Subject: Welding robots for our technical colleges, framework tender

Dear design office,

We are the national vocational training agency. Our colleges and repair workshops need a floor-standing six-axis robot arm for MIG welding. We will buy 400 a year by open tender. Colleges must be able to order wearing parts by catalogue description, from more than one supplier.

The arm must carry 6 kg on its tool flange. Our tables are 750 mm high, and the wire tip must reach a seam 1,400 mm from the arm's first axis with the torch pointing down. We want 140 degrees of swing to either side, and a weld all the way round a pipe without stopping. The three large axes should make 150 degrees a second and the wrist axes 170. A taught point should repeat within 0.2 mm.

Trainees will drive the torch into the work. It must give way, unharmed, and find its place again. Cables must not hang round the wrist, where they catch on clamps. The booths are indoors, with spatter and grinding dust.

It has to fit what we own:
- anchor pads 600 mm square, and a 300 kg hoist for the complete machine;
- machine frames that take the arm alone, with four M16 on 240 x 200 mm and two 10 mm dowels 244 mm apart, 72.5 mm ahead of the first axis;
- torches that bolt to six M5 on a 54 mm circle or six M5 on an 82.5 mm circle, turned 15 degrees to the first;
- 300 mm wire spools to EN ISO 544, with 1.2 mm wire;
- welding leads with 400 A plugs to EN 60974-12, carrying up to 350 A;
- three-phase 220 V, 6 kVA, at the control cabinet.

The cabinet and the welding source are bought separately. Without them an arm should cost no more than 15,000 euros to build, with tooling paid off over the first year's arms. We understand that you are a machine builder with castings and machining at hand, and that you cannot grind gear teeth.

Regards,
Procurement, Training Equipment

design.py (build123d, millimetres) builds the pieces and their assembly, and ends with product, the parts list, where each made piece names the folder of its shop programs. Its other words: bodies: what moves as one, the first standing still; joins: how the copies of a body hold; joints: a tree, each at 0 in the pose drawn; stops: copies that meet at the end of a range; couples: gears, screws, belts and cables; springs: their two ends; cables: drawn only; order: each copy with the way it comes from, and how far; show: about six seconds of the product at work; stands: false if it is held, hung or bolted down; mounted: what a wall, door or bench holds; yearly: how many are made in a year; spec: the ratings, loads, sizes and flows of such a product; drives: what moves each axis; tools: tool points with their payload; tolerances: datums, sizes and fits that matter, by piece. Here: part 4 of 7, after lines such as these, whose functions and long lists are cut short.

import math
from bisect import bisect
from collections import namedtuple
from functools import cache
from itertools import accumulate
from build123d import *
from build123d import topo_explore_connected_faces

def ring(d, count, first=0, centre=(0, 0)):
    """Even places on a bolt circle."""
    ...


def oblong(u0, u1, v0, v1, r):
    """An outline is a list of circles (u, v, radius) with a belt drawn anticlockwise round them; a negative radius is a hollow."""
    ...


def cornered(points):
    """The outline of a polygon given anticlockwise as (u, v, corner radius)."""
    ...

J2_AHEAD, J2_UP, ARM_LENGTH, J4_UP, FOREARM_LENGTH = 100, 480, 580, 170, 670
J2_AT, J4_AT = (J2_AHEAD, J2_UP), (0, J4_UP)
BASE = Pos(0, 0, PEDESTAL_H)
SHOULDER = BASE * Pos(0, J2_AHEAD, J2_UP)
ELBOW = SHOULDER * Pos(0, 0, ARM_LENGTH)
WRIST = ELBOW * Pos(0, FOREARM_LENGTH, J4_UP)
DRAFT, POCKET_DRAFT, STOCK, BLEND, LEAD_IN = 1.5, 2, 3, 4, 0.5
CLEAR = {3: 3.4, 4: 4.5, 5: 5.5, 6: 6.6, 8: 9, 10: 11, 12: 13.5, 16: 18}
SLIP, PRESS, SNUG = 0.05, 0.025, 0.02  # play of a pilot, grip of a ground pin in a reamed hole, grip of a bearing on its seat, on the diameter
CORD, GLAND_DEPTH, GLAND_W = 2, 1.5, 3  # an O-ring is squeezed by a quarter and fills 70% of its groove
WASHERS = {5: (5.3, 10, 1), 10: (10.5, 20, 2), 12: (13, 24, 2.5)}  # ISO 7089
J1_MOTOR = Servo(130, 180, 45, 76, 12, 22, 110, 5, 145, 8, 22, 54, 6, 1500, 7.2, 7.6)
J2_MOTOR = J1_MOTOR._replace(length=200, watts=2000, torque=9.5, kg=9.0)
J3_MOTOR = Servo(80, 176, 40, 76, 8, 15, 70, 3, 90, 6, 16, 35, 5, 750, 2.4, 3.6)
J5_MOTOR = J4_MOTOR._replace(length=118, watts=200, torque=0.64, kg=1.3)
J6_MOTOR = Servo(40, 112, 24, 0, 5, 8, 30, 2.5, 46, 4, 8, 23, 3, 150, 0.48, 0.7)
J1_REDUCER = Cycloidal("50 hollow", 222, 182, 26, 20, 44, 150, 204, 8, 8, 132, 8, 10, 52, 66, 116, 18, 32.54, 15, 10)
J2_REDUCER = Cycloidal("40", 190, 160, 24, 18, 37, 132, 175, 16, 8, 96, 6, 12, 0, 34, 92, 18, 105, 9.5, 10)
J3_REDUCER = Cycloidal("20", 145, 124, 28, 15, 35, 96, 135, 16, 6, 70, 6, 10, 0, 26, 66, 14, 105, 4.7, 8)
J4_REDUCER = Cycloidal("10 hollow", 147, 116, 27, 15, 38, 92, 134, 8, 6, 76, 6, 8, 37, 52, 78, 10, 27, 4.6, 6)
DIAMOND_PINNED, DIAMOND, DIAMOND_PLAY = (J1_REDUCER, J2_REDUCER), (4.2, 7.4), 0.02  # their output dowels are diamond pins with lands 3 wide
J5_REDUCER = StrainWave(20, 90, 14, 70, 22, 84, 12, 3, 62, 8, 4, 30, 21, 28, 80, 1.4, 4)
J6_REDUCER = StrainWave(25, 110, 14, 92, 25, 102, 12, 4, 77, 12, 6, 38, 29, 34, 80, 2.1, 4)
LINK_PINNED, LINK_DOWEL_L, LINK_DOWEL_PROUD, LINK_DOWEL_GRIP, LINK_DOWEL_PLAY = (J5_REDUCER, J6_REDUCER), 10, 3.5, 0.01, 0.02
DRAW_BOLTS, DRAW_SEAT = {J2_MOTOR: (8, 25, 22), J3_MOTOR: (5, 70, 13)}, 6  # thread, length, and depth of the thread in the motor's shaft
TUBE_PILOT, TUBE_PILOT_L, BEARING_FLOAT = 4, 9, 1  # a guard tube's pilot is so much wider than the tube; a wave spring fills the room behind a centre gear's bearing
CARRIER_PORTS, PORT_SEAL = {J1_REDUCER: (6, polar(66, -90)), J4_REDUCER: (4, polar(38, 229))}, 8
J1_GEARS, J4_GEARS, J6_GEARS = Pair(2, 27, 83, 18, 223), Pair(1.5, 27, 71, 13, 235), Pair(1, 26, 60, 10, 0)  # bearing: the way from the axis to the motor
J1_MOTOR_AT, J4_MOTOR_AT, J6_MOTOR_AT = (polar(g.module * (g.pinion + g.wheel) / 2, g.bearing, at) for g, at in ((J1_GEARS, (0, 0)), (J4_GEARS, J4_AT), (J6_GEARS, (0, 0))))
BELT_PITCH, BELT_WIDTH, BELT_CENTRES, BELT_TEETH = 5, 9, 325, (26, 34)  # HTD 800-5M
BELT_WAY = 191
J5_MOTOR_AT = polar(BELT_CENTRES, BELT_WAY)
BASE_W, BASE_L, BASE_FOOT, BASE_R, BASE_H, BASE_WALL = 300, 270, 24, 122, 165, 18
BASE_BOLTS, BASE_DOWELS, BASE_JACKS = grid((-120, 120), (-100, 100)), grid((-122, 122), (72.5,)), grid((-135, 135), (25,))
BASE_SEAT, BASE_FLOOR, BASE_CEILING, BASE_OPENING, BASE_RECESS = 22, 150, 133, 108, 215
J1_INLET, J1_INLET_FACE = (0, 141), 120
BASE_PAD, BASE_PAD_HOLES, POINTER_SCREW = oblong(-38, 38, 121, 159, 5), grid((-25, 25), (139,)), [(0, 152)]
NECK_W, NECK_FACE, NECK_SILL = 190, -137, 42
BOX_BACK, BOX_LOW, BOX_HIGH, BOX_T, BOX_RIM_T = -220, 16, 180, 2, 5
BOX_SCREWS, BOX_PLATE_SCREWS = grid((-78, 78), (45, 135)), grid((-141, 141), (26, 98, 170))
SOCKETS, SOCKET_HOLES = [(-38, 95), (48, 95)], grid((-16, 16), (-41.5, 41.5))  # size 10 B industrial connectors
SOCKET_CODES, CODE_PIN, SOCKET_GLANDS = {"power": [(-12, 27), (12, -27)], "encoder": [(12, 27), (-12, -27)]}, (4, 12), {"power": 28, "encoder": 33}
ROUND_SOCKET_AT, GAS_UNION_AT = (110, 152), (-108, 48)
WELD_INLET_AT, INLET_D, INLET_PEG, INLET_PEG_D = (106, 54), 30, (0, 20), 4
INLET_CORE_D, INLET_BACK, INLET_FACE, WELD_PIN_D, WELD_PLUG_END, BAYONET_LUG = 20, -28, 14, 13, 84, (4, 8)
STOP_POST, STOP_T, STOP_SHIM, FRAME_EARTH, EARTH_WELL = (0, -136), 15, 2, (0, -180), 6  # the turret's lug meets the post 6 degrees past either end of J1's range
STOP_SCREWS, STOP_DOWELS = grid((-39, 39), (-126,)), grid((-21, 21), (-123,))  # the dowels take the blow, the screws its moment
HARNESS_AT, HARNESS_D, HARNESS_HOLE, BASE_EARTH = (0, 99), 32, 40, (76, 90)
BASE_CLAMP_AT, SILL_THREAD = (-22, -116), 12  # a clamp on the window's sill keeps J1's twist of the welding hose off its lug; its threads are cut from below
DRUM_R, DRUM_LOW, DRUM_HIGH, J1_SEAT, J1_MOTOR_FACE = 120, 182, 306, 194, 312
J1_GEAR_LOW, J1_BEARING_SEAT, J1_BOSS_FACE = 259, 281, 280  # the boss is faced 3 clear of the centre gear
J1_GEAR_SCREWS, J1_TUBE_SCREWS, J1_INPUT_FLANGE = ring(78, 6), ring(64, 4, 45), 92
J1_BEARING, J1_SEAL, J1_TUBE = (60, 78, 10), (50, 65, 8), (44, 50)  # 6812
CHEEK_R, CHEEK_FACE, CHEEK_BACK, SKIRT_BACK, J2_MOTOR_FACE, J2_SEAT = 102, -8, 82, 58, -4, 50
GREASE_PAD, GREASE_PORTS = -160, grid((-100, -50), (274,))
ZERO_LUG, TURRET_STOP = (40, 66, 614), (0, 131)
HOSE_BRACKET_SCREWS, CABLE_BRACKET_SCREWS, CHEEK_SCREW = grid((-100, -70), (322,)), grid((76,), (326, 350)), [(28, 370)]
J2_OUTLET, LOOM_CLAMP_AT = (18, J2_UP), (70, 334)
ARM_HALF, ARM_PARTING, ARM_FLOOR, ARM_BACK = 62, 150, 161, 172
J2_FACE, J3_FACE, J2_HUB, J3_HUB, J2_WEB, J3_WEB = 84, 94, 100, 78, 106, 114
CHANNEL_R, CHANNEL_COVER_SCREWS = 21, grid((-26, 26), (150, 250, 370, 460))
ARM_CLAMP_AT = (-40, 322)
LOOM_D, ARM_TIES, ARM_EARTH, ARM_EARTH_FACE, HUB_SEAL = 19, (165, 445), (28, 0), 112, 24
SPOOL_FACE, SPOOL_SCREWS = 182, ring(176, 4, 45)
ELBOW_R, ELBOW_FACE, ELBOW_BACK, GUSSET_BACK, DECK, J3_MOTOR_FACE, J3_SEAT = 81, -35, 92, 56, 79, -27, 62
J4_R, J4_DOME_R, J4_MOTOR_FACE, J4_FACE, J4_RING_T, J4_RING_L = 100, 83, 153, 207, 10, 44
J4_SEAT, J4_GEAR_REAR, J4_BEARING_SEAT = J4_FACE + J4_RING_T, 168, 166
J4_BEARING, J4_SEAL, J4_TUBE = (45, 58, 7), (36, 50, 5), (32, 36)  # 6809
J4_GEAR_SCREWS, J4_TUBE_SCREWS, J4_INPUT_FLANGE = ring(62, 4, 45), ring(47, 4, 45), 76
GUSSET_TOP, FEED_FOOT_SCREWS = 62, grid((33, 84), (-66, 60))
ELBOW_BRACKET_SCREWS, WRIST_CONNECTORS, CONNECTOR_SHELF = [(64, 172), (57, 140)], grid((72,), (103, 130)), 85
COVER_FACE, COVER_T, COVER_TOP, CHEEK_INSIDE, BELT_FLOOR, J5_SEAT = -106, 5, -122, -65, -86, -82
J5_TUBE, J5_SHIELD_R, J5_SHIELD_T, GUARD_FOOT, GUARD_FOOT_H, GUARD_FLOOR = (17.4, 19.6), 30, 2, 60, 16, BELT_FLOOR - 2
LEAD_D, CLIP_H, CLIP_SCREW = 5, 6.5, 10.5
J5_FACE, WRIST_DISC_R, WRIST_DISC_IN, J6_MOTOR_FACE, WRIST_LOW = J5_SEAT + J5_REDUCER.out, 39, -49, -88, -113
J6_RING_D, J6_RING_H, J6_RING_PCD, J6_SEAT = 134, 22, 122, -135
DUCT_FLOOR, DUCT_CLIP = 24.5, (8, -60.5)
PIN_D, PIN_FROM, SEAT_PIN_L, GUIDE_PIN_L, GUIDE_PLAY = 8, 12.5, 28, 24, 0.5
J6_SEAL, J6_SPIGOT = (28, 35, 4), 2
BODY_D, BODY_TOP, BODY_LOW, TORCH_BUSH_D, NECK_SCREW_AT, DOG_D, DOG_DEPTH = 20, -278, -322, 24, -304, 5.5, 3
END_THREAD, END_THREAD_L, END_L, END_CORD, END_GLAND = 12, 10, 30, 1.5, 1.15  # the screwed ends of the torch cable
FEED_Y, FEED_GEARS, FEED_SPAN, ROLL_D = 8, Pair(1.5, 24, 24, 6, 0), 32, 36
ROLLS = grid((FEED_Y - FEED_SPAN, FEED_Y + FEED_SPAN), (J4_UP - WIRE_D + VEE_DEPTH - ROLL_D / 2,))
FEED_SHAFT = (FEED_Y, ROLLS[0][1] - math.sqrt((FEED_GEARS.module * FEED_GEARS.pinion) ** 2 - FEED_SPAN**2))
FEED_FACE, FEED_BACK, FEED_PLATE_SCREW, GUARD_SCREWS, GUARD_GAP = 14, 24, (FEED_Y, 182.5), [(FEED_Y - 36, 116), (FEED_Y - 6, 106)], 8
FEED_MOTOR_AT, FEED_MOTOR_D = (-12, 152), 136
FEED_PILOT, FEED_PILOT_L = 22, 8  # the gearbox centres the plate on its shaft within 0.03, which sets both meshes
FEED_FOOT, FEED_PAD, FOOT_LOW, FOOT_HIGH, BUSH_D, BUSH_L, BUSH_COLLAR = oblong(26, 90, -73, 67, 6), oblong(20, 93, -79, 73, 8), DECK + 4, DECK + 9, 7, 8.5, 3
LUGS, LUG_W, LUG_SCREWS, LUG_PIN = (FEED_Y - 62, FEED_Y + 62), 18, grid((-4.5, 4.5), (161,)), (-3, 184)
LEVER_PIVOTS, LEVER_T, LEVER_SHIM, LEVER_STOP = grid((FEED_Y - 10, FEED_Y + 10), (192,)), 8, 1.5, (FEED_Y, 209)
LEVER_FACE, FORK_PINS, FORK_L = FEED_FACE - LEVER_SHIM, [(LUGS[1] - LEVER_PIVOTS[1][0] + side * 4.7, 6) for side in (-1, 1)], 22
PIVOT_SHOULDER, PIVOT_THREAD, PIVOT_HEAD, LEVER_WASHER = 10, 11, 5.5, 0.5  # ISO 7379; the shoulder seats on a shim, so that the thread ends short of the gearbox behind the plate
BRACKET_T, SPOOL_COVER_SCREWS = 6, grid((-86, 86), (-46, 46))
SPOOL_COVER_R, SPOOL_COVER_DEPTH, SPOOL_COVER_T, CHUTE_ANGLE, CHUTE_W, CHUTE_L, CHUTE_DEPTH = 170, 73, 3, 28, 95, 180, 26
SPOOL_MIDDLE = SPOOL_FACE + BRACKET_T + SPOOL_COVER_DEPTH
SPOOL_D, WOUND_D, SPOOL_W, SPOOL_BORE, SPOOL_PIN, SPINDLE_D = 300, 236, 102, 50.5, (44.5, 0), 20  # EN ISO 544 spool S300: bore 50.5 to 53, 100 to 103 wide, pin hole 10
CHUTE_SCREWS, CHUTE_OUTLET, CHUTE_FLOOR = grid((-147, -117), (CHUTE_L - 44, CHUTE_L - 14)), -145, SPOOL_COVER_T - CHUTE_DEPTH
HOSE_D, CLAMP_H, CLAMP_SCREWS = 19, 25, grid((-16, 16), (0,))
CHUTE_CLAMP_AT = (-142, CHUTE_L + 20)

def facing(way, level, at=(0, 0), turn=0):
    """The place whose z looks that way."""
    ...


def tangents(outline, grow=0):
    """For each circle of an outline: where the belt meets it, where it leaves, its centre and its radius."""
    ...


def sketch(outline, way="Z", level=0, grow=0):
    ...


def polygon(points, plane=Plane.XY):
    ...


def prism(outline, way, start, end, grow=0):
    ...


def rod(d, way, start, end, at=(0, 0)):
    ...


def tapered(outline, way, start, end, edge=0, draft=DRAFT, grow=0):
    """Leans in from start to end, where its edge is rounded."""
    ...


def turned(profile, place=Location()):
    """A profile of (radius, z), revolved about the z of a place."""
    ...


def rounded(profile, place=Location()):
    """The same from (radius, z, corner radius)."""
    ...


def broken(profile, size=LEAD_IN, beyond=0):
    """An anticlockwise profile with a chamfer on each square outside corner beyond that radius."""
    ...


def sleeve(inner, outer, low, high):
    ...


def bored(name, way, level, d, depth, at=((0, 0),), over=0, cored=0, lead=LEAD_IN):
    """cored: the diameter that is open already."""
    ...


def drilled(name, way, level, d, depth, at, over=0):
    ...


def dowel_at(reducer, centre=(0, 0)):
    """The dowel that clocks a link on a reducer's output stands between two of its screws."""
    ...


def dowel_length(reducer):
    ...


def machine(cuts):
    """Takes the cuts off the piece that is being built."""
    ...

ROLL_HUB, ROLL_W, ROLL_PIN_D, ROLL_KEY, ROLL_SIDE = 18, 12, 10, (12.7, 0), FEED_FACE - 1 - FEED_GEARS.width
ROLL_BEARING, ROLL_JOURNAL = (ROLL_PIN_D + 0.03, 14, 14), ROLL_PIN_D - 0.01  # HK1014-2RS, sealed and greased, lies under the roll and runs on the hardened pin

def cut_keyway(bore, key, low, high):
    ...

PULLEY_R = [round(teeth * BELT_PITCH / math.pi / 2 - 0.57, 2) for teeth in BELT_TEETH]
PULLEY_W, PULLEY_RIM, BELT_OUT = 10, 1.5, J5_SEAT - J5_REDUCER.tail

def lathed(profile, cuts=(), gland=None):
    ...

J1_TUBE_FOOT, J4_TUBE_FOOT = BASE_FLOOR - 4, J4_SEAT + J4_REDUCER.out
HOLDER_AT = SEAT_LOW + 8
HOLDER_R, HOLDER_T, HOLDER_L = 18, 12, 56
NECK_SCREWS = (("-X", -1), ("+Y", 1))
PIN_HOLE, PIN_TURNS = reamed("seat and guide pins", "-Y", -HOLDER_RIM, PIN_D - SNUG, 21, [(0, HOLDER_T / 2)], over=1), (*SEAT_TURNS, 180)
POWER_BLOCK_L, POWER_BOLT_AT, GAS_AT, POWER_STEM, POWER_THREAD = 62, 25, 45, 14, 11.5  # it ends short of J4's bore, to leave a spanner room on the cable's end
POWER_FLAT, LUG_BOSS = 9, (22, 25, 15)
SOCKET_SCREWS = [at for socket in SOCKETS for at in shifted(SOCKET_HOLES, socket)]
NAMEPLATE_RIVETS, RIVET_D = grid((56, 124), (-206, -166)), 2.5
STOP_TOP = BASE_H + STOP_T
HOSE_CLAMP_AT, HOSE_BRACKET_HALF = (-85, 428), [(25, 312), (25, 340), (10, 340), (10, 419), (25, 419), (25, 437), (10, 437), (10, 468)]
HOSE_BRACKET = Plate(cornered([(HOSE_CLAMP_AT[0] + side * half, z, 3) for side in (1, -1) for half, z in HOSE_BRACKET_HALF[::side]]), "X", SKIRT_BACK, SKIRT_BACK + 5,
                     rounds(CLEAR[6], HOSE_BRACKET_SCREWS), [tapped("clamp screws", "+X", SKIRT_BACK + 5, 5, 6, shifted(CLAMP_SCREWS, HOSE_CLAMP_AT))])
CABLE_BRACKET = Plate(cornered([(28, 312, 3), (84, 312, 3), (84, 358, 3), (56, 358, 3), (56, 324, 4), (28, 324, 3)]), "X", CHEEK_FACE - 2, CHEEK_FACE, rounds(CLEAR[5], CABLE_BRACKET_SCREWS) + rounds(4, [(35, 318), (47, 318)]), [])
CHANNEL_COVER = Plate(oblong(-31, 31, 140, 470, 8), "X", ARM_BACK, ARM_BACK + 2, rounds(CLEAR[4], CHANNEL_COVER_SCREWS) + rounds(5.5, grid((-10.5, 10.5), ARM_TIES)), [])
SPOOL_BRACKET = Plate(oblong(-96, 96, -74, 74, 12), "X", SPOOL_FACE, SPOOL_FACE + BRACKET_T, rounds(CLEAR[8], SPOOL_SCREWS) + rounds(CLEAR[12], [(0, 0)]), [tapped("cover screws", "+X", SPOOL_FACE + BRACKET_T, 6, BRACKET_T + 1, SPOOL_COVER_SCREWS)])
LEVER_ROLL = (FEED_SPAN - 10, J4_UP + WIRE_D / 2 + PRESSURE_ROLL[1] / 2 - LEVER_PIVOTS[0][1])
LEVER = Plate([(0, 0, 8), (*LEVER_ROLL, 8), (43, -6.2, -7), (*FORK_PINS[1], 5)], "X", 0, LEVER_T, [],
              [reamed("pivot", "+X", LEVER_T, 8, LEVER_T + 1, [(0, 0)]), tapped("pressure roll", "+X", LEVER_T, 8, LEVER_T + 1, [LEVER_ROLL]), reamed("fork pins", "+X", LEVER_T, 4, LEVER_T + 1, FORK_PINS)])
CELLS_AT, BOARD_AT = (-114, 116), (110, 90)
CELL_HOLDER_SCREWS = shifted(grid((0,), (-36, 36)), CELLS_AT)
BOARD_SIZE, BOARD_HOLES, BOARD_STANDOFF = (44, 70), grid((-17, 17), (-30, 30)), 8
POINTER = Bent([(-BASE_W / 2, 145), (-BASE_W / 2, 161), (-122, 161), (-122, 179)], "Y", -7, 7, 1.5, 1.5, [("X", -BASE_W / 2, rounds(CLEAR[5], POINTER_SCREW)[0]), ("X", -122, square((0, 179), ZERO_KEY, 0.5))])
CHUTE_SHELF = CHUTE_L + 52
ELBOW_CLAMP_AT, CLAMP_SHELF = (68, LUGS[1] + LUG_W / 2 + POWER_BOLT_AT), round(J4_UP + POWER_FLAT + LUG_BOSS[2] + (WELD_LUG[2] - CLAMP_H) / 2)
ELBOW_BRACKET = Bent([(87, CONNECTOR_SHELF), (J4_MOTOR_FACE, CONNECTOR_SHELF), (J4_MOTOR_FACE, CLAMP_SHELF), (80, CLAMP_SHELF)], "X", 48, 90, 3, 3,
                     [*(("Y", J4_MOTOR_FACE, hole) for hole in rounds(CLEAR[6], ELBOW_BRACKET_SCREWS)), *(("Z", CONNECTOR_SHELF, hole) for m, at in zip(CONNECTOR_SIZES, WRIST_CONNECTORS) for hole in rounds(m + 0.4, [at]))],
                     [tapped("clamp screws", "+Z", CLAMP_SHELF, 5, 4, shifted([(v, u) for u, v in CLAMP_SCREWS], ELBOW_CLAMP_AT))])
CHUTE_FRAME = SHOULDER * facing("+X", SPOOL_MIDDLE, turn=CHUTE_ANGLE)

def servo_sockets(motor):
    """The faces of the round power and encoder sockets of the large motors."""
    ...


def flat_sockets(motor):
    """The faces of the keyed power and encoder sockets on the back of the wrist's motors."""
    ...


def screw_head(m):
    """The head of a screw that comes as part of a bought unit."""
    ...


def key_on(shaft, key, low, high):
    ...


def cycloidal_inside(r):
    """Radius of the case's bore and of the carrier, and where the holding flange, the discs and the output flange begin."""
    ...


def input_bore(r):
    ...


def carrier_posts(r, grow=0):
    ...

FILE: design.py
@cache
def cycloidal_carrier(r):
    bore, carrier, hold, discs, out = cycloidal_inside(r)
    way = r.bore / 2 if r.bore else 5
    spigot = [((BASE_OPENING - SLIP) / 2, r.out), ((BASE_OPENING - SLIP) / 2, r.out + 4), (way, r.out + 4)] if r is J1_REDUCER else [(way, r.out)]
    with BuildPart() as p:
        revolve(polygon(sleeve(2 * input_bore(r), 2 * carrier, hold, discs), Plane.XZ), Axis.Z)
        for post in carrier_posts(r):
            extrude(sketch(post, "Z", discs), out - discs, (0, 0, 1))
        revolve(polygon(broken([(way, out), (carrier, out), (carrier, r.out - 5), ((r.pilot - SLIP) / 2, r.out - 5), ((r.pilot - SLIP) / 2, r.out), *spigot]), Plane.XZ), Axis.Z)
        add([rod(r.crank_d, "Z", hold, out + 3, at) for at in ring(r.crank_pcd, 3)], mode=Mode.SUBTRACT)
        add([rod(m, "Z", z - depth, z, at) for m, z, depth, places in carrier_threads(r) for at in places], mode=Mode.SUBTRACT)
        add(rod(r.dowel, "Z", r.out - r.dowel, r.out, dowel_at(r)), mode=Mode.SUBTRACT)
        if r.bore:
            add(rod(CARRIER_PORTS[r][0], "Z", out, r.out, CARRIER_PORTS[r][1]), mode=Mode.SUBTRACT)
            machine([bored("seat of the guard tube", "+Z", spigot[-1][1], (J1_TUBE if r is J1_REDUCER else J4_TUBE)[1] + TUBE_PILOT, TUBE_PILOT_L + 1, lead=1)])
    return p.part


def carrier_threads(r):
    tube = {J1_REDUCER: [(4, r.out + 4, 10, J1_TUBE_SCREWS)], J4_REDUCER: [(3, r.out, 8, J4_TUBE_SCREWS)]}.get(r, [])
    return [(r.out_m, r.out, 20, ring(r.out_pcd, r.out_n, 22.5 if r.out_n == 8 else 30)), *tube]

@cache
def cycloidal_disc(r):
    """Its 39 lobes are drawn clear of the 40 pins"""
    bore, carrier, hold, discs, out = cycloidal_inside(r)
    tip = bore - bore / 26 - 0.6
    with BuildPart() as p:
        with BuildSketch():
            Circle(tip)
            with PolarLocations(tip + bore / 90, 39):
                Circle(bore / 26, mode=Mode.SUBTRACT)
            Circle(input_bore(r) + 0.5, mode=Mode.SUBTRACT)
            with PolarLocations(r.crank_pcd / 2, 3):
                Circle(r.crank_d / 2, mode=Mode.SUBTRACT)
            add([sketch(post) for post in carrier_posts(r, 1)], mode=Mode.SUBTRACT)
        extrude(amount=(out - discs) / 2 - 0.5)
    return p.part


@cache
def cycloidal_crank(r):
    bore, carrier, hold, discs, out = cycloidal_inside(r)
    planet = min(r.crank_pcd / 2 - input_bore(r), bore - r.crank_pcd / 2 - 1)
    return lathed([(0, -r.rear), (planet, -r.rear), (planet, hold), (r.crank_d / 2, hold), (r.crank_d / 2, out + 3), (0, out + 3)])


@cache
def main_bearing(r):
    bore, carrier, hold, discs, out = cycloidal_inside(r)
    return lathed(broken(sleeve(2 * carrier + SLIP, 2 * bore, 0, 9), 1))


@cache
def lip_seal(bore, outer, width):
    return lathed([(bore / 2, 0), (outer / 2, 0), (outer / 2, width), (outer / 2 - 1.5, width), (outer / 2 - 1.5, 1.5), (bore / 2 + 1.5, 1.5), (bore / 2 + 1.5, width - 1), (bore / 2, width - 1)])


def reducer_seal(r):
    bore, carrier, hold, discs, out = cycloidal_inside(r)
    return lip_seal(2 * carrier, 2 * bore, 6)


def reducer_inside(r, place):
    """Places of the discs, cranks, main bearings and seal, whose lip faces the grease."""
    bore, carrier, hold, discs, out = cycloidal_inside(r)
    return ([place * Pos(0, 0, z) for z in (discs, (discs + out) / 2)], [place * Pos(*at) for at in ring(r.crank_pcd, 3)], [place * Pos(0, 0, z) for z in (discs - 9, out)], place * facing("-Z", r.out - 6))


def solid_input(r, motor, shoulder):
    """The input gear of a solid reducer, bored for the motor's shaft; a bolt from its far end draws it against the shaft's shoulder."""
    end, tip, m = shoulder + motor.shaft_l - motor.pilot_h - 1, r.out - 23, DRAW_BOLTS[motor][0]
    with BuildPart() as p:
        revolve(polygon(broken([(motor.shaft / 2, shoulder), (r.input_d / 2, shoulder), (r.input_d / 2, tip), (0, tip), (0, end + 1), (motor.shaft / 2, end + 1)]), Plane.XZ), Axis.Z)
        cut_keyway(motor.shaft, motor.key, shoulder, end)
        add([rod(CLEAR[m], "Z", end, tip), rod(1.5 * m + 2, "Z", DRAW_SEAT, tip)], mode=Mode.SUBTRACT)
    return p.part


def hollow_input(r, tail, flange_d, screws, m):
    """The hollow input gear, with a flange for the centre gear."""
    with BuildPart() as p:
        revolve(polygon(broken([(r.bore / 2 + 0.5, -tail), ((flange_d - SLIP) / 2, -tail), ((flange_d - SLIP) / 2, 9 - tail), (r.input_d / 2, 9 - tail), (r.input_d / 2, r.out - 22.1), (r.bore / 2 + 0.5, r.out - 22.1)]), Plane.XZ), Axis.Z)
        add([rod(m, "Z", -tail, 9 - tail, at) for at in screws], mode=Mode.SUBTRACT)
    return p.part


def cup_r(r):
    return r.out_pcd / 2 - r.out_m / 2 - 4


def flexspline(r):
    """The fixed flange with its thin cup."""
    cup, shaft = cup_r(r), r.shaft / 2 + SLIP / 2
    with BuildPart() as p:
        revolve(polygon([(shaft, -r.flange), ((r.flange_d - SLIP) / 2, -r.flange), ((r.flange_d - SLIP) / 2, 0), (r.case_pcd / 2 - 3.5, 0), (r.case_pcd / 2 - 3.5, 4 - r.flange), (cup, 4 - r.flange), (cup, 12), (cup - 0.6, 12),
                         (cup - 0.6, 4 - r.flange), (shaft, 4 - r.flange)], Plane.XZ), Axis.Z)
        with PolarLocations(r.case_pcd / 2, r.case_n):
            Hole((r.case_m if r is J6_REDUCER else CLEAR[r.case_m]) / 2)
    return p.part


def crossed_roller(r):
    return lathed(broken(sleeve(r.case_pcd - 19 + SLIP, r.case_pcd - 7, 4.5 - r.flange, 0)))


def circular_spline(r):
    cup, race, out = cup_r(r) + 0.1, r.case_pcd / 2 - 9.5, (r.out_d - SLIP) / 2
    spigot, end = (J6_SEAL[1] - SLIP) / 2, r.out + J6_SPIGOT
    skirt = [(out, 10), (out + 5, 10), (out + 5, r.out), (spigot, r.out), (spigot, end), (r.bore / 2, end)] if r is J6_REDUCER else [(out, r.out), (r.bore / 2, r.out)]
    with BuildPart() as p:
        revolve(polygon(broken([(cup, 4.5 - r.flange), (race, 4.5 - r.flange), (race, 0.1), (out, 0.1), *skirt, (r.bore / 2, r.out - 3), (r.shaft / 2 + SLIP / 2, r.out - 3), (r.shaft / 2 + SLIP / 2, 13), (cup, 13)]), Plane.XZ), Axis.Z)
        add([rod(r.out_m, "Z", r.out - 12, r.out, at) for at in spline_threads(r)], mode=Mode.SUBTRACT)
        add(rod(r.dowel + LINK_DOWEL_PLAY, "Z", r.out - r.dowel, r.out, dowel_at(r)), mode=Mode.SUBTRACT)
    return p.part


def spline_threads(r):
    return ring(r.out_pcd, r.out_n, 22.5 if r.out_n == 8 else 0)


def wave_generator(r, seat):
    """The hollow input shaft with its cam and thin bearing, drawn round; seat: the length that takes the pulley or gear."""
    shaft, cam, grip = r.shaft / 2, cup_r(r) - 0.65, (r.shaft - SNUG * (r is J5_REDUCER)) / 2
    with BuildPart() as p:
        revolve(polygon([(r.bore / 2, -r.tail), (grip - 0.5, -r.tail), (grip, 0.5 - r.tail), (grip, seat - r.tail), (shaft + 2, seat - r.tail), (shaft + 2, -r.flange - 0.1), (shaft, -r.flange - 0.1), (shaft, 3), (cam, 3), (cam, 12), (shaft, 12),
                         (shaft, r.out - 3.1), (r.bore / 2, r.out - 3.1)], Plane.XZ), Axis.Z)
        add(key_on(r.shaft, 4, 1 - r.tail, seat - r.tail - 1) - rod(r.bore + 2, "Z", -50, 0))
    return p.part


# ================================================================ bought: standard parts and fittings
HEADS = {"ISO4762": {3: (5.5, 3, 2.5), 4: (7, 4, 3), 5: (8.5, 5, 4), 6: (10, 6, 5), 8: (13, 8, 6), 10: (16, 10, 8), 12: (18, 12, 10), 16: (24, 16, 14)},
         "ISO7380": {3: (5.7, 1.65, 2), 4: (7.6, 2.2, 2.5), 5: (9.5, 2.75, 3), 6: (10.5, 3.3, 4), 8: (14, 4.4, 5)}}
NUTS = {4: (7, 5), 10: (16, 5), 12: (18, 14.4), 16: (22, 5), 24: (30, 4), 30: (36, 8)}


@cache
def screw(standard, m, length):
    d, high, socket = HEADS[standard][m] if standard in HEADS else (m, 0, m / 2)
    head = {"ISO4762": [(d / 2, 0), (d / 2, 0.9 * high), (0.44 * d, high)], "ISO7380": [(d / 2, 0), (d / 2, 0.15 * high), (0.42 * d, 0.6 * high), (0.65 * socket, high)], "ISO4026": []}[standard]
    with BuildPart() as p:
        revolve(polygon([(0, -length), (m / 2 - 0.4, -length), (m / 2, 0.4 - length), (m / 2, 0), *head, (0, high)], Plane.XZ), Axis.Z)
        with BuildSketch(Plane.XY.offset(high)):
            RegularPolygon(socket / 2, 6, major_radius=False)
        extrude(amount=-0.55 * (high or min(m, length)), mode=Mode.SUBTRACT)
    return p.part


@cache
def nut(m, *size):
    flats, high = size or NUTS[m]
    with BuildPart() as p:
        with BuildSketch():
            RegularPolygon(flats / 2, 6, major_radius=False)
            Circle(m / 2, mode=Mode.SUBTRACT)
        extrude(amount=high)
    return p.part


@cache
def washer(bore, outer, thick):
    return lathed(sleeve(bore, outer, 0, thick))


@cache
def dowel(d, length):
    return lathed(broken(sleeve(0, d, 0, length), d / 10))


@cache
def drive_rivet():
    """Drawn over the ridges of its grooves."""
    r = (RIVET_D + SLIP) / 2
    return lathed([(0, -4), (r - 0.3, -4), (r, -3.4), (r, 0), (2.2, 0), (2.2, 0.4), (1.7, 1.1), (0.8, 1.5), (0, 1.5)])


def output_dowel(r):
    """A diamond pin's outer half bears only along the bolt circle, so that it clocks the link and leaves the centring to the pilot."""
    half_w, half_l = DIAMOND
    with BuildPart() as p:
        add(dowel(r.dowel, dowel_length(r)))
        if r in DIAMOND_PINNED:
            with BuildSketch(mode=Mode.PRIVATE) as head:
                Circle((r.dowel - DIAMOND_PLAY) / 2)
                Polygon((half_w, 0), (0, half_l), (-half_w, 0), (0, -half_l), align=None, mode=Mode.INTERSECT)
            with BuildSketch(Plane.XY.offset(r.dowel)):
                Circle(r.dowel)
                add(head.sketch, mode=Mode.SUBTRACT)
            extrude(amount=r.dowel, mode=Mode.SUBTRACT)
    return p.part


def o_ring(bore, cord=CORD):
    return Torus((bore + cord) / 2, cord / 2)


def laid_o_ring(outline):
    path = sketch(outline).outer_wire()
    with BuildPart() as p:
        with BuildSketch(Plane(path @ 0, z_dir=path % 0)):
            Circle(CORD / 2)
        sweep(path=path)
    return p.part


@cache
def grommet(bore, hole, wall, both=True):
    """Rims lie on both faces of a sheet; in a cast wall it has the outer one only."""
    rim = hole / 2 + 1.5
    inner = [(bore / 2, -wall - 1.5), (rim, -wall - 1.5), (rim, -wall)] if both else [(bore / 2, -wall)]
    return lathed([*inner, (hole / 2, -wall), (hole / 2, 0), (rim, 0), (rim, 1.5), (bore / 2, 1.5)])


@cache
def cable_tie():
    """Draws the loom against the channel cover."""
    loop = [(ARM_BACK - LOOM_D / 2, 0, LOOM_D / 2), *((ARM_BACK + 1.5, side * 9.5, 0.5) for side in (-1, 1))]
    with BuildPart() as p:
        extrude(sketch(loop, grow=1), 1.8, both=True)
        extrude(sketch(loop), 1.8, both=True, mode=Mode.SUBTRACT)
    return p.part


@cache
def lead_clip():
    """Presses two leads that run along X onto its seat."""
    with BuildPart() as p:
        extrude(sketch(oblong(-4, 4, 4 - CLIP_SCREW, CLIP_SCREW + 4.5, 1.5)), CLIP_H, (0, 0, 1))
        add(prism(oblong(-LEAD_D, LEAD_D, -LEAD_D, LEAD_D - 0.2, 2), "X", -5, 5), mode=Mode.SUBTRACT)
        with Locations((0, CLIP_SCREW)):
            Hole(CLEAR[4] / 2)
    return p.part


@cache
def cable_lug(outer, thick, barrel, m):
    """A tubular lug; the barrel points along +X."""
    with BuildPart() as p:
        extrude(sketch(oblong(-outer / 2, outer / 2 + 3, -outer / 2, outer / 2, outer / 5)), thick, (0, 0, 1))
        add(rod(barrel, "X", outer / 2 + 1, 1.7 * outer, (0, barrel / 2 + 0.1)))
        Hole(m / 2 + 0.2)
    return p.part


@cache
def cable_end():
    """A swivel nipple with two spanner flats, crimped on the torch cable under an insulating sleeve; its shoulder carries the current and holds an O-ring."""
    r, gland = END_THREAD / 2, END_THREAD / 2 + 2
    with BuildPart() as p:
        revolve(polygon([(3.2, -END_THREAD_L), (r - 0.5, -END_THREAD_L), (r, 0.5 - END_THREAD_L), (r, END_GLAND), (gland, END_GLAND), (gland, 0), (9.7, 0), (9.7, 8), (9.2, 9), (9.2, END_L), (3.2, END_L)], Plane.XZ), Axis.Z)
        with Locations((-10.5, 0, 6), (10.5, 0, 6)):
            Box(4, 20, 7, mode=Mode.SUBTRACT)
    return p.part


@cache
def neck_screw():
    """A set screw with a ceramic dog."""
    thread, tip = (TORCH_BUSH_D / 2 - HOLDER_R), BODY_D / 2 - DOG_DEPTH - HOLDER_R
    with BuildPart() as p:
        add(screw("ISO4026", 8, -thread))
        revolve(polygon(broken(sleeve(0, DOG_D - SNUG, tip, thread + 1), 0.3), Plane.XZ), Axis.Z)
    return p.part


@cache
def bearing_ring(size, outer):
    """The row of balls is drawn as a bead on the inner ring"""
    bore, d, width = size
    middle, ball = (bore + d) / 2, (d - bore) / 4
    with BuildPart() as p:
        revolve(polygon(broken(sleeve(middle + SLIP, d, 0, width) if outer else sleeve(bore, middle, 0, width), 0.3), Plane.XZ), Axis.Z)
        with Locations((0, 0, width / 2)):
            Torus(middle / 2, (ball + SLIP * outer) / 2, mode=Mode.SUBTRACT if outer else Mode.ADD)
    return p.part


@cache
def needle_bearing():
    """Cup, needles and seals are drawn as one sleeve"""
    return lathed(broken(sleeve(*ROLL_BEARING[:2], 0, ROLL_BEARING[2]), 0.3))


def timing_belt():
    """Its teeth are left off"""
    wheels = [(0, 0, PULLEY_R[1]), (*J5_MOTOR_AT, PULLEY_R[0])]
    with BuildPart() as p:
        extrude(sketch(wheels, "X", BELT_OUT + 0.5, 1.7), BELT_WIDTH)
        extrude(sketch(wheels, "X", BELT_OUT + 0.5), BELT_WIDTH, mode=Mode.SUBTRACT)
    return p.part


@cache
def heavy_socket(kind):
    """Size 10 B bulkhead housing with its insert, two coding pins and two locking levers."""
    with BuildPart() as p:
        with BuildSketch():
            RectangleRounded(43, 93, 4)
            with Locations(*SOCKET_HOLES):
                Circle(CLEAR[4] / 2, mode=Mode.SUBTRACT)
        extrude(amount=4)
        extrude(sketch(oblong(-21, 21, -36, 36, 5), "Z", 4), 25)
        extrude(sketch(oblong(-17, 17, -32, 32, 3)), -10)
        for end in (-1, 1):
            lever = [(end * 18, 18, 5), (end * 36, 30, 5), (end * 20, 42, 6)][::end]
            for side in (-1, 1):
                extrude(sketch(lever, "X", side * 21), 3, (side, 0, 0))
                add([tapered([(end * y, z, 3)], "X", side * 24, side * 25.5, draft=25) for y, z in ((18, 18), (20, 42))])
        add([rod(CODE_PIN[0], "Z", 29, 29 + CODE_PIN[1], at) for at in SOCKET_CODES[kind]])
    return p.part


@cache
def heavy_hood(kind):
    gland = SOCKET_GLANDS[kind] / 2
    with BuildPart() as p:
        extrude(sketch(cornered([(-36, 29, 1), (36, 29, 1), (36, 48, 10), (26, 92, 7), (-26, 92, 7), (-36, 48, 10)]), "X", -21), 42)
        for side in (-1, 1):
            extrude(sketch(cornered([(-22, 54, 3), (22, 54, 3), (16, 82, 3), (-16, 82, 3)]), "X", side * 21), 0.8, (-side, 0, 0), mode=Mode.SUBTRACT)
        add([rod(CODE_PIN[0] + 0.2, "Z", 29, 30 + CODE_PIN[1], at) for at in SOCKET_CODES[kind]], mode=Mode.SUBTRACT)
        with BuildSketch(Plane.XY.offset(92)):
            RegularPolygon(gland + 3, 6)
        extrude(amount=7)
        add(rounded([(0, 99, 0), (gland, 99, 0), (gland, 114, 5), (0, 114, 0)]))
    return p.part


def round_connector():
    """The socket's sprung lid lies on the plug."""
    with BuildPart() as p:
        revolve(polygon(broken([(0, -12), (12, -12), (12, 0), (19, 0), (19, 5), (15, 5), (15, 10), (18, 10), (18, 24), (14, 24), (11, 52), (8, 52), (7, 66), (0, 66)]), Plane.XZ), Axis.Z)
        add([tapered([(0, 21, 16)], "Y", 17.5, 22, 2, 10), rod(6, "X", -8, 8, (20, 3.5))])
    return p.part


def inlet_insulator():
    """The socket's body; a peg under its flange keys it to the plate."""
    r = INLET_D / 2
    with BuildPart() as p:
        revolve(polygon(broken([(INLET_CORE_D / 2, -18), (r, -18), (r, 0), (23, 0), (23, 6), (17, 8), (17, INLET_FACE), (INLET_CORE_D / 2, INLET_FACE)]), Plane.XZ), Axis.Z)
        add(rod(INLET_PEG_D, "Z", 0.2 - BOX_T, 0, INLET_PEG))
    return p.part


def inlet_core():
    """The plug's lug goes down the slot and a quarter turn along the groove, whose ramp draws the contact faces tight; the ramp is drawn flat"""
    r, pin, (width, out) = INLET_CORE_D / 2, WELD_PIN_D / 2, BAYONET_LUG
    with BuildPart() as p:
        revolve(polygon(broken([(5, INLET_BACK), (r, INLET_BACK), (r, INLET_FACE - 2), (pin, INLET_FACE - 2), (pin, -7), (0, -7), (0, INLET_BACK + 18), (5, INLET_BACK + 18)], beyond=6), Plane.XZ), Axis.Z)
        revolve(polygon(sleeve(WELD_PIN_D - 2, 2 * out + 1, -width - 1, 0), Plane.XZ), Axis.Z, 90, mode=Mode.SUBTRACT)
        add(prism(oblong(0, out + 0.5, -width / 2 - 0.3, width / 2 + 0.3, 0.2), "Z", -width - 1, 0), mode=Mode.SUBTRACT)
        add(prism(oblong(-width / 2 - 0.3, width / 2 + 0.3, 0, out + 0.5, 0.2), "Z", -width - 1, INLET_FACE), mode=Mode.SUBTRACT)
    return p.part


def welding_plug():
    pin, neck, (width, out) = (WELD_PIN_D - SLIP) / 2, INLET_CORE_D / 2 - 0.5, BAYONET_LUG
    with BuildPart() as p:
        revolve(polygon(broken([(0, -6), (pin, -6), (pin, INLET_FACE - 2), (neck, INLET_FACE - 2), (neck, INLET_FACE + 0.5), (16, INLET_FACE + 0.5), (16, 50), (12, WELD_PLUG_END), (0, WELD_PLUG_END)]), Plane.XZ), Axis.Z)
        add(prism(oblong(0, out, -width / 2, width / 2, 0.5), "Z", -width, 0))
    return p.part


@cache
def wrist_connector(m):
    r = m / 2
    return lathed(broken([(0, -12), (r, -12), (r, 0), (r + 3, 0), (r + 3, 3), (r + 1, 3), (r + 1, 6), (r + 3, 6), (r + 3, 17), (r + 1, 17), (r + 1, 32), (6.5, 40), (0, 40)]))


@cache
def fitting(m, stem, flats, length, bore):
    """A straight hose or conduit fitting with a male thread."""
    with BuildPart() as p:
        with BuildSketch():
            RegularPolygon(flats / 2, 6, major_radius=False)
        extrude(amount=0.35 * length)
        add(rod(0.75 * flats, "Z", 0, length))
        with BuildSketch(Plane.XY.offset(0.5 * length)):
            RegularPolygon(flats / 2, 6, major_radius=False)
        extrude(amount=0.42 * length)
        add(rod(m, "Z", -stem, 0))
        add(rod(bore, "Z", -stem, length), mode=Mode.SUBTRACT)
    return p.part


@cache
def hose_clamp():
    """Its two halves are drawn as one, shut on the hose that runs along Y"""
    with BuildPart() as p:
        with BuildSketch():
            RectangleRounded(44, 16, 3)
            with Locations(*CLAMP_SCREWS):
                Circle(CLEAR[5] / 2, mode=Mode.SUBTRACT)
        extrude(amount=CLAMP_H)
        add(rod(HOSE_D, "Y", -10, 10, (0, CLAMP_H / 2)), mode=Mode.SUBTRACT)
    return p.part


@cache
def knob(d, high, m, stem):
    with BuildPart() as p:
        revolve(polygon(broken([(0, -stem), (m / 2, -stem), (m / 2, 0), (d / 2, 0), (d / 2, high), (0, high)], 1), Plane.XZ), Axis.Z)
        with PolarLocations(d / 2 + 0.6, 18):
            Cylinder(1.4, 3 * high, mode=Mode.SUBTRACT)
    return p.part


@cache
def knurled_nut(d, high, m):
    """Its blind thread begins behind a recess."""
    with BuildPart() as p:
        revolve(polygon(broken([(m / 2 + 0.5, 0), (d / 2, 0), (d / 2, high), (0, high), (0, high - 1), (m / 2, high - 1), (m / 2, 2), (m / 2 + 0.5, 2)], 1, beyond=m), Plane.XZ), Axis.Z)
        with PolarLocations(d / 2 + 0.6, 18):
            Cylinder(1.4, 3 * high, mode=Mode.SUBTRACT)
    return p.part


@cache
def pressure_knob():
    """An eye bolt with a sprung thumb nut; the eye's axis is Y. Screwed down, its flat nose lies on both pins of the lever's fork, and so keeps itself upright."""
    with BuildPart() as p:
        add(rod(10, "Y", -3, 3))
        revolve(polygon(broken([(0, 3), (2.5, 3), (2.5, 16.6), (7, 16.6), (7, 22), (10, 25), (10, 44), (14, 47), (14, 57), (0, 57)]), Plane.XZ), Axis.Z)
        with PolarLocations(16.5, 6):
            Cylinder(4, 130, mode=Mode.SUBTRACT)
        add(rod(4 + SLIP, "Y", -4, 4), mode=Mode.SUBTRACT)
    return p.part


@cache
def pivot_screw():
    """Shoulder screw ISO 7379, 8 x 10, M6."""
    top = PIVOT_SHOULDER + PIVOT_HEAD
    return lathed(broken([(0, -PIVOT_THREAD), (3, -PIVOT_THREAD), (3, 0), (4 - SLIP / 2, 0), (4 - SLIP / 2, PIVOT_SHOULDER), (6.5, PIVOT_SHOULDER), (6.5, top), (0, top)], 0.3))


def feed_motor():
    """Pancake motor with its gearbox, pilot and foot."""
    with BuildPart() as p:
        add(rounded([(0, 42, 0), (FEED_MOTOR_D / 2 - 8, 42, 5), (FEED_MOTOR_D / 2 - 4, 58, 0), (FEED_MOTOR_D / 2, 58, 1), (FEED_MOTOR_D / 2, 72, 1), (FEED_MOTOR_D / 2 - 5, 72, 0), (FEED_MOTOR_D / 2 - 8, 79, 4), (0, 79, 0)], facing("+X", 0, FEED_MOTOR_AT)))
        for lug in ring(FEED_MOTOR_D - 9, 4, 45, FEED_MOTOR_AT):
            add([rod(10, "X", 48, 73, lug), screw_head(4).moved(facing("+X", 73, lug))])
        add(tapered([(FEED_Y, 136, 48), (FEED_Y - 4, 160, 40)], "X", 43, FEED_BACK, 2))
        add(turned(broken(sleeve(0, FEED_PILOT - SNUG, -2, FEED_PILOT_L), 1), facing("-X", FEED_BACK, FEED_SHAFT)))
        extrude(sketch(FEED_FOOT, "Z", FOOT_LOW), FOOT_HIGH - FOOT_LOW, (0, 0, 1))
        extrude(sketch(cornered([(-72, FOOT_LOW + 2, 1), (50, FOOT_LOW + 2, 1), (30, 130, 1), (-62, 130, 1)]), "X", 46), 26)
        add([rod(BUSH_D, "Z", FOOT_LOW, FOOT_HIGH, at) for at in FEED_FOOT_SCREWS], mode=Mode.SUBTRACT)
        add([rod(6, "X", FEED_BACK, FEED_BACK + 14, at) for at in (FEED_PLATE_SCREW, *GUARD_SCREWS)], mode=Mode.SUBTRACT)
        add(rod(12, "X", FEED_BACK - FEED_PILOT_L, 50, FEED_SHAFT), mode=Mode.SUBTRACT)
    return p.part


@cache
def insulating_bush():
    return lathed([(2.6, -BUSH_L), (BUSH_D / 2 - SLIP, -BUSH_L), (BUSH_D / 2 - SLIP, 0), (6.5, 0), (6.5, BUSH_COLLAR), (2.6, BUSH_COLLAR)])


def feed_shaft():
    with BuildPart() as p:
        revolve(polygon(broken([(0, 13), (2.5, 13), (2.5, 0.2), (5 - SNUG / 2, 0.2), (5 - SNUG / 2, FEED_GEARS.width), (6 - SLIP / 2, FEED_GEARS.width), (6 - SLIP / 2, 49.9 - ROLL_SIDE), (0, 49.9 - ROLL_SIDE)], 0.3), Plane.XZ), Axis.Z)
        add(key_on(10, 3, 0.5, FEED_GEARS.width - 0.5) - rod(7, "Z", 0, 10))
    return p.part


def wire_spool():
    r, bore = SPOOL_D / 2, SPOOL_BORE / 2
    return lathed([(bore, 0), (r, 0), (r, 4), (WOUND_D / 2, 4), (WOUND_D / 2, SPOOL_W - 4), (r, SPOOL_W - 4), (r, SPOOL_W), (bore, SPOOL_W)], [drilled("driving pin", "-Z", 0, 10, 12, [SPOOL_PIN])])


def collision_boot():
    return lathed([(18, -25), (24, -25), (29, -21), (29, -17), (27, -14), (35, -9), (36, -4), (36, 0), (29.4, 0), (29.4, -5), (32, -5), (32, -8), (24, -13), (26, -19), (22, -22), (18, -22)])


def tip_holder():
    return lathed(broken([(2.75, -12), (6, -12), (6, 0), (7, 0), (7, 14), (5, 18), (5, 32), (3, 32), (3, 23), (2.75, 23)], 0.3), [drilled("gas ports", way, level, 2, 12, [(0, 20.5)]) for way, level in (("+X", 6), ("+Y", 6))])


def contact_tip():
    return lathed([(0.7, -8), (3, -8), (3, 0), (4, 0), (4, 18), (2.5, 26), (0.7, 26)])


def gas_nozzle():
    return lathed([(9.1, -14), (10, -14), (10, 38), (9, 55), (7.5, 55), (8.3, 38), (8.3, 12), (7, 12), (7, 0), (9.1, 0)])


def cell_holder():
    with BuildPart() as p:
        extrude(sketch(oblong(-42, 42, -18, 18, 3)), 4, (0, 0, 1))
        extrude(sketch(oblong(-28, 28, -17, 17, 2)), 12.3, (0, 0, 1))
        add([rod(14.3, "X", -25.2, 25.2, (y, 10)) for y in (-8.5, 8.5)], mode=Mode.SUBTRACT)
        with Locations((-36, 0), (36, 0)):
            Hole(CLEAR[4] / 2)
    return p.part


def backup_cell():
    return lathed(broken(sleeve(0, 14.3, -25, 25)))


# ================================================================ where things sit
def mesh(teeth, mate, bearing):
    """How far a gear is turned to mesh with a mate that has a tooth on its +X and sees it at that bearing."""
    return bearing + 180 + (180 + bearing * mate) / teeth


J1_TURN, J4_TURN, J6_TURN = (mesh(g.pinion, g.wheel, g.bearing) for g in (J1_GEARS, J4_GEARS, J6_GEARS))
J1_UNIT, J2_UNIT, J3_UNIT = BASE * facing("-Z", J1_SEAT), BASE * facing("+X", J2_SEAT, J2_AT), ELBOW * facing("+X", J3_SEAT)
J4_UNIT, J5_UNIT, J6_UNIT = ELBOW * facing("+Y", J4_SEAT, J4_AT), WRIST * facing("+X", J5_SEAT), WRIST * facing("-Z", J6_SEAT)
J1_DRIVE, J2_DRIVE, J3_DRIVE = BASE * facing("-Z", J1_MOTOR_FACE, J1_MOTOR_AT), BASE * facing("+X", J2_MOTOR_FACE, J2_AT, 90), ELBOW * facing("+X", J3_MOTOR_FACE, turn=180)
J4_DRIVE, J5_DRIVE, J6_DRIVE = ELBOW * facing("+Y", J4_MOTOR_FACE, J4_MOTOR_AT, -90), WRIST * facing("-X", BELT_FLOOR, J5_MOTOR_AT, 180), WRIST * facing("-Z", J6_MOTOR_FACE, J6_MOTOR_AT, 180)
J1_INSIDE, J2_INSIDE, J3_INSIDE, J4_INSIDE = (reducer_inside(r, at) for r, at in ((J1_REDUCER, J1_UNIT), (J2_REDUCER, J2_UNIT), (J3_REDUCER, J3_UNIT), (J4_REDUCER, J4_UNIT)))
J1_TAIL, J4_GEAR_FRONT, J6_GEAR_LOW = J1_GEAR_LOW + 2 - J1_SEAT, J4_GEAR_REAR + J4_GEARS.width, J6_SEAT + J6_REDUCER.tail - J6_GEARS.width
J4_TAIL = J4_SEAT - J4_GEAR_FRONT + 2
PLUGS = [drive * socket * Rot(0, 0, turn) for drive, turns in ((J1_DRIVE, (195, 215)), (J2_DRIVE, (35, 30))) for socket, turn in zip(servo_sockets(J1_MOTOR if drive is J1_DRIVE else J2_MOTOR), turns)]
ROLL_GEARS = [ELBOW * facing("-X", FEED_FACE - 1, (y, z), -mesh(FEED_GEARS.wheel, FEED_GEARS.pinion, math.degrees(math.atan2(z - FEED_SHAFT[1], y - FEED_SHAFT[0])))) for y, z in ROLLS]

LEVER_BACK = tangents(LEVER.outline)[0][0]
LEVER_TO_STOP = Vector(LEVER_STOP) - Vector(LEVER_PIVOTS[1])
LEVER_OPEN = LEVER_BACK.get_angle(LEVER_TO_STOP) + math.degrees(math.acos((LEVER_BACK.length + 2) / LEVER_TO_STOP.length))
KNOB_OPEN = 90 + math.degrees(math.atan2(5.5, 11) - math.asin(2.5 / math.hypot(5.5, 11)))
LEVERS = [ELBOW * Pos(LEVER_FACE, *LEVER_PIVOTS[0]) * Rot(0, 0, 180) * Rot(LEVER_OPEN, 0, 0), ELBOW * Pos(LEVER_FACE - LEVER_T, *LEVER_PIVOTS[1]) * Rot(LEVER_OPEN, 0, 0)]
ROLL_SEATS = [LEVERS[0] * facing("+X", LEVER_T, LEVER_ROLL), LEVERS[1] * facing("-X", 0, LEVER_ROLL)]
BOARD, CELLS = BASE * facing("-Y", NECK_FACE - BOARD_STANDOFF, BOARD_AT), BASE * facing("-Y", NECK_FACE - BOX_T, CELLS_AT, 90)
SPOOL_AT = SHOULDER * facing("+X", SPOOL_MIDDLE - SPOOL_W / 2)
CLAMPS = [BASE * facing("+X", HOSE_BRACKET.high, HOSE_CLAMP_AT), CHUTE_FRAME * facing("-Z", CHUTE_FLOOR, CHUTE_CLAMP_AT, 90), SHOULDER * facing("+X", ARM_BACK, ARM_CLAMP_AT, 90),
          BASE * facing("+X", SKIRT_BACK, LOOM_CLAMP_AT, 90), ELBOW * facing("+Z", CLAMP_SHELF, ELBOW_CLAMP_AT, 90), BASE * facing("+Z", NECK_SILL, BASE_CLAMP_AT)]
EARTH_LUG, EARTH_LUGS = (11, 1, 4.5, 6), [BASE * facing("-Y", NECK_FACE - BOX_T, BASE_EARTH, 180), SHOULDER * facing("+X", ARM_EARTH_FACE, ARM_EARTH, -90)]
HARNESS_GROMMET, J5_GUARD_AT = BASE * facing("-Y", NECK_FACE - BOX_T, HARNESS_AT), WRIST * facing("-X", GUARD_FLOOR, turn=-BELT_WAY)
LEAD_CLIPS = [J5_GUARD_AT * Pos(GUARD_FOOT, 0, GUARD_FOOT_H), WRIST * facing("+Y", DUCT_FLOOR, DUCT_CLIP)]
FLAT_PLUGS = [drive * socket for drive, motor in ((J5_DRIVE, J5_MOTOR), (J6_DRIVE, J6_MOTOR)) for socket in flat_sockets(motor)]
J1_TUBE_AT, J4_TUBE_AT = BASE * facing("+Z", J1_TUBE_FOOT), ELBOW * facing("-Y", J4_TUBE_FOOT, J4_AT)
NECK_SCREW_PLACES = [WRIST * facing(way, side * HOLDER_R, (0, NECK_SCREW_AT)) for way, side in NECK_SCREWS]
HOLDER_PINS = [WRIST * Rot(0, 0, turn) * facing("-Y", -PIN_FROM, (0, HOLDER_AT + HOLDER_T / 2)) for turn in PIN_TURNS]
WRIST_PULLEY_AT = WRIST * facing("-X", BELT_OUT + PULLEY_W)
POWER_BLOCK_AT = ELBOW * facing("+Y", LUGS[1] + LUG_W / 2, J4_AT)

LUG_BOSS_AT, GAS_NIPPLE = (POWER_BLOCK_AT * facing("-Y", -POWER_FLAT, (0, z)) for z in (POWER_BOLT_AT, GAS_AT))
SOCKET_AT = {kind: BASE * facing("-Y", BOX_BACK, place) for kind, place in zip(SOCKET_CODES, SOCKETS)}
CONNECTORS_AT = [ELBOW * facing("+Z", CONNECTOR_SHELF + ELBOW_BRACKET.t, place) for place in WRIST_CONNECTORS]
WELD_INLET, GAS_UNION = (BASE * facing("-Y", BOX_BACK, place) for place in (WELD_INLET_AT, GAS_UNION_AT))
WELD_LUGS = [LUG_BOSS_AT * Pos(0, 0, LUG_BOSS[2]), WELD_INLET * facing("-Z", INLET_BACK, turn=180)]
CABLE_ENDS = [POWER_BLOCK_AT * Pos(0, 0, POWER_BLOCK_L), WRIST * Pos(0, 0, BODY_TOP)]
WIRE_INLET, WIRE_OUTLET = ELBOW * facing("-Y", LUGS[0] - LUG_W / 2, J4_AT), CHUTE_FRAME * facing("+Y", CHUTE_SHELF, (CHUTE_OUTLET, 0))


def at(frame, way, level, places):
    return [frame * facing(way, level, place) for place in places]


def on_motor(motor, drive):
    return ("ISO4762", motor.screw, {8: 25, 6: 20, 5: 12 if motor is J5_MOTOR else 16, 4: 12}[motor.screw], at(drive, "-Z", -motor.flange, ring(motor.pcd, 4, 45)))


def on_case(r, length, unit, turn=0):
    return ("ISO4762", r.case_m, length, at(unit, "+Z", r.flange, ring(r.case_pcd, r.case_n, turn)))


def on_carrier(r, length, unit, grip):
    return ("ISO4762", r.out_m, length, at(unit, "+Z", r.out + grip, carrier_threads(r)[0][3]))


def on_output(r, unit):
    return unit * Pos(*dowel_at(r), r.out - (LINK_DOWEL_PROUD if r in LINK_PINNED else r.dowel))


# Each set of screws: standard, thread, length, and the places of the heads. Screws in tapped holes take medium thread locker; plugs and the gas nipple take thread sealant.
SCREWS = {
    "Base bolt": ("ISO4762", 16, 45, at(BASE, "+Z", BASE_SEAT + 3, BASE_BOLTS)),
    "Stop block screw": ("ISO4762", 10, 25, at(BASE, "+Z", STOP_TOP - 10, STOP_SCREWS)),
    "Frame earth screw": ("ISO4762", 10, 12, at(BASE, "+Z", STOP_TOP - EARTH_WELL, [FRAME_EARTH])),
    "Stop post": ("ISO4762", 16, 16, at(BASE, "+Z", BASE_H + STOP_T + STOP_SHIM, [STOP_POST])),
    "Turret stop screw": ("ISO4762", 10, 16, at(BASE, "-Z", 191, [TURRET_STOP])),
    "Pointer screw": ("ISO7380", 5, 10, at(BASE, "-X", -BASE_W / 2 - POINTER.t, POINTER_SCREW)),
    "Base clamp screw": ("ISO4762", 5, 35, at(CLAMPS[5], "+Z", CLAMP_H, CLAMP_SCREWS)),
    "Box screw": ("ISO4762", 6, 12, at(BASE, "-Y", NECK_FACE - BOX_T, BOX_SCREWS)),
    "Earth screw": ("ISO4762", 6, 12, [lug * Pos(0, 0, EARTH_LUG[1]) for lug in EARTH_LUGS]),
    "Connector plate screw": ("ISO4762", 5, 8, at(BASE, "-Y", BOX_BACK, BOX_PLATE_SCREWS)),
    "Socket screw": ("ISO4762", 4, 12, at(BASE, "-Y", BOX_BACK - 4, SOCKET_SCREWS)),
    "Board screw": ("ISO7380", 3, 6, at(BOARD, "+Z", 1.6, BOARD_HOLES)),
    "Cell holder screw": ("ISO7380", 4, 12, at(BASE, "-Y", NECK_FACE - BOX_T - 4, CELL_HOLDER_SCREWS)),
    "J1 case screw": on_case(J1_REDUCER, 35, J1_UNIT, 22.5),
    "J1 carrier screw": on_carrier(J1_REDUCER, 30, J1_UNIT, BASE_FLOOR - BASE_CEILING),
    "J1 tube screw": ("ISO4762", 4, 10, at(BASE, "-Z", J1_TUBE_FOOT - 3, J1_TUBE_SCREWS)),
    "J1 gear screw": ("ISO4762", 6, 16, at(BASE, "+Z", J1_GEAR_LOW + J1_GEARS.width - 6.5, J1_GEAR_SCREWS)),
    "J1 motor screw": on_motor(J1_MOTOR, J1_DRIVE),
    "J1 grease plug": ("ISO4026", 10, 10, at(BASE, "-X", GREASE_PAD + 1, GREASE_PORTS)),
    "J1 inlet plug": ("ISO4026", 8, 8, at(BASE, "+Y", J1_INLET_FACE, [J1_INLET])),
    "Cheek screw": ("ISO7380", 5, 8, at(BASE, "-X", CHEEK_FACE, CHEEK_SCREW)),
    "Cable bracket screw": ("ISO4762", 5, 10, at(BASE, "-X", CABLE_BRACKET.low, CABLE_BRACKET_SCREWS)),
    "Hose bracket screw": ("ISO4762", 6, 12, at(BASE, "+X", HOSE_BRACKET.high, HOSE_BRACKET_SCREWS)),
    "Turret clamp screw": ("ISO4762", 5, 30, at(CLAMPS[0], "+Z", CLAMP_H, CLAMP_SCREWS)),
    "Loom clamp screw": ("ISO4762", 5, 35, at(CLAMPS[3], "+Z", CLAMP_H, CLAMP_SCREWS)),
    "J2 grease plug": ("ISO4026", 10, 10, at(BASE, "+Y", J2_AHEAD + CHEEK_R - 0.5, [J2_OUTLET])),
    "J2 case screw": on_case(J2_REDUCER, 30, J2_UNIT),
    "J2 carrier screw": on_carrier(J2_REDUCER, 40, J2_UNIT, J2_WEB - J2_FACE - STOCK + WASHERS[12][2]),
    "J2 draw bolt": ("ISO4762", *DRAW_BOLTS[J2_MOTOR][:2], at(J2_UNIT, "+Z", DRAW_SEAT, [(0, 0)])),
    "J2 motor screw": on_motor(J2_MOTOR, J2_DRIVE),
    "Hub grease plug": ("ISO4026", 16, 16, at(SHOULDER, "+X", J2_WEB + STOCK, [(0, 0)]) + at(ELBOW, "+X", J3_WEB + STOCK, [(0, 0)])),
    "Channel cover screw": ("ISO7380", 4, 8, at(SHOULDER, "+X", CHANNEL_COVER.high, CHANNEL_COVER_SCREWS)),
    "Arm clamp screw": ("ISO4762", 5, 35, at(CLAMPS[2], "+Z", CLAMP_H, CLAMP_SCREWS)),
    "Spool bracket screw": ("ISO4762", 8, 20, at(SHOULDER, "+X", SPOOL_BRACKET.high, SPOOL_SCREWS)),
    "Spindle screw": ("ISO4762", 12, 25, at(SHOULDER, "-X", SPOOL_FACE, [(0, 0)])),
    "Spool cover screw": ("ISO7380", 6, 12, at(SHOULDER, "+X", SPOOL_BRACKET.high + SPOOL_COVER_T + 1.6, SPOOL_COVER_SCREWS)),
    "Driving pin": ("ISO4762", 5, 12, at(SPOOL_AT, "+Z", 0, [SPOOL_PIN])),
    "Chute screw": ("ISO7380", 5, 8, at(CHUTE_FRAME, "-Z", -CHUTE_DEPTH, CHUTE_SCREWS)),
    "Chute clamp screw": ("ISO4762", 5, 30, at(CLAMPS[1], "+Z", CLAMP_H, CLAMP_SCREWS)),
    "J3 case screw": on_case(J3_REDUCER, 25, J3_UNIT),
    "J3 carrier screw": on_carrier(J3_REDUCER, 35, J3_UNIT, J3_WEB - J3_FACE - STOCK + WASHERS[10][2]),
    "J3 draw bolt": ("ISO4762", *DRAW_BOLTS[J3_MOTOR][:2], at(J3_UNIT, "+Z", DRAW_SEAT, [(0, 0)])),
    "J3 motor screw": on_motor(J3_MOTOR, J3_DRIVE),
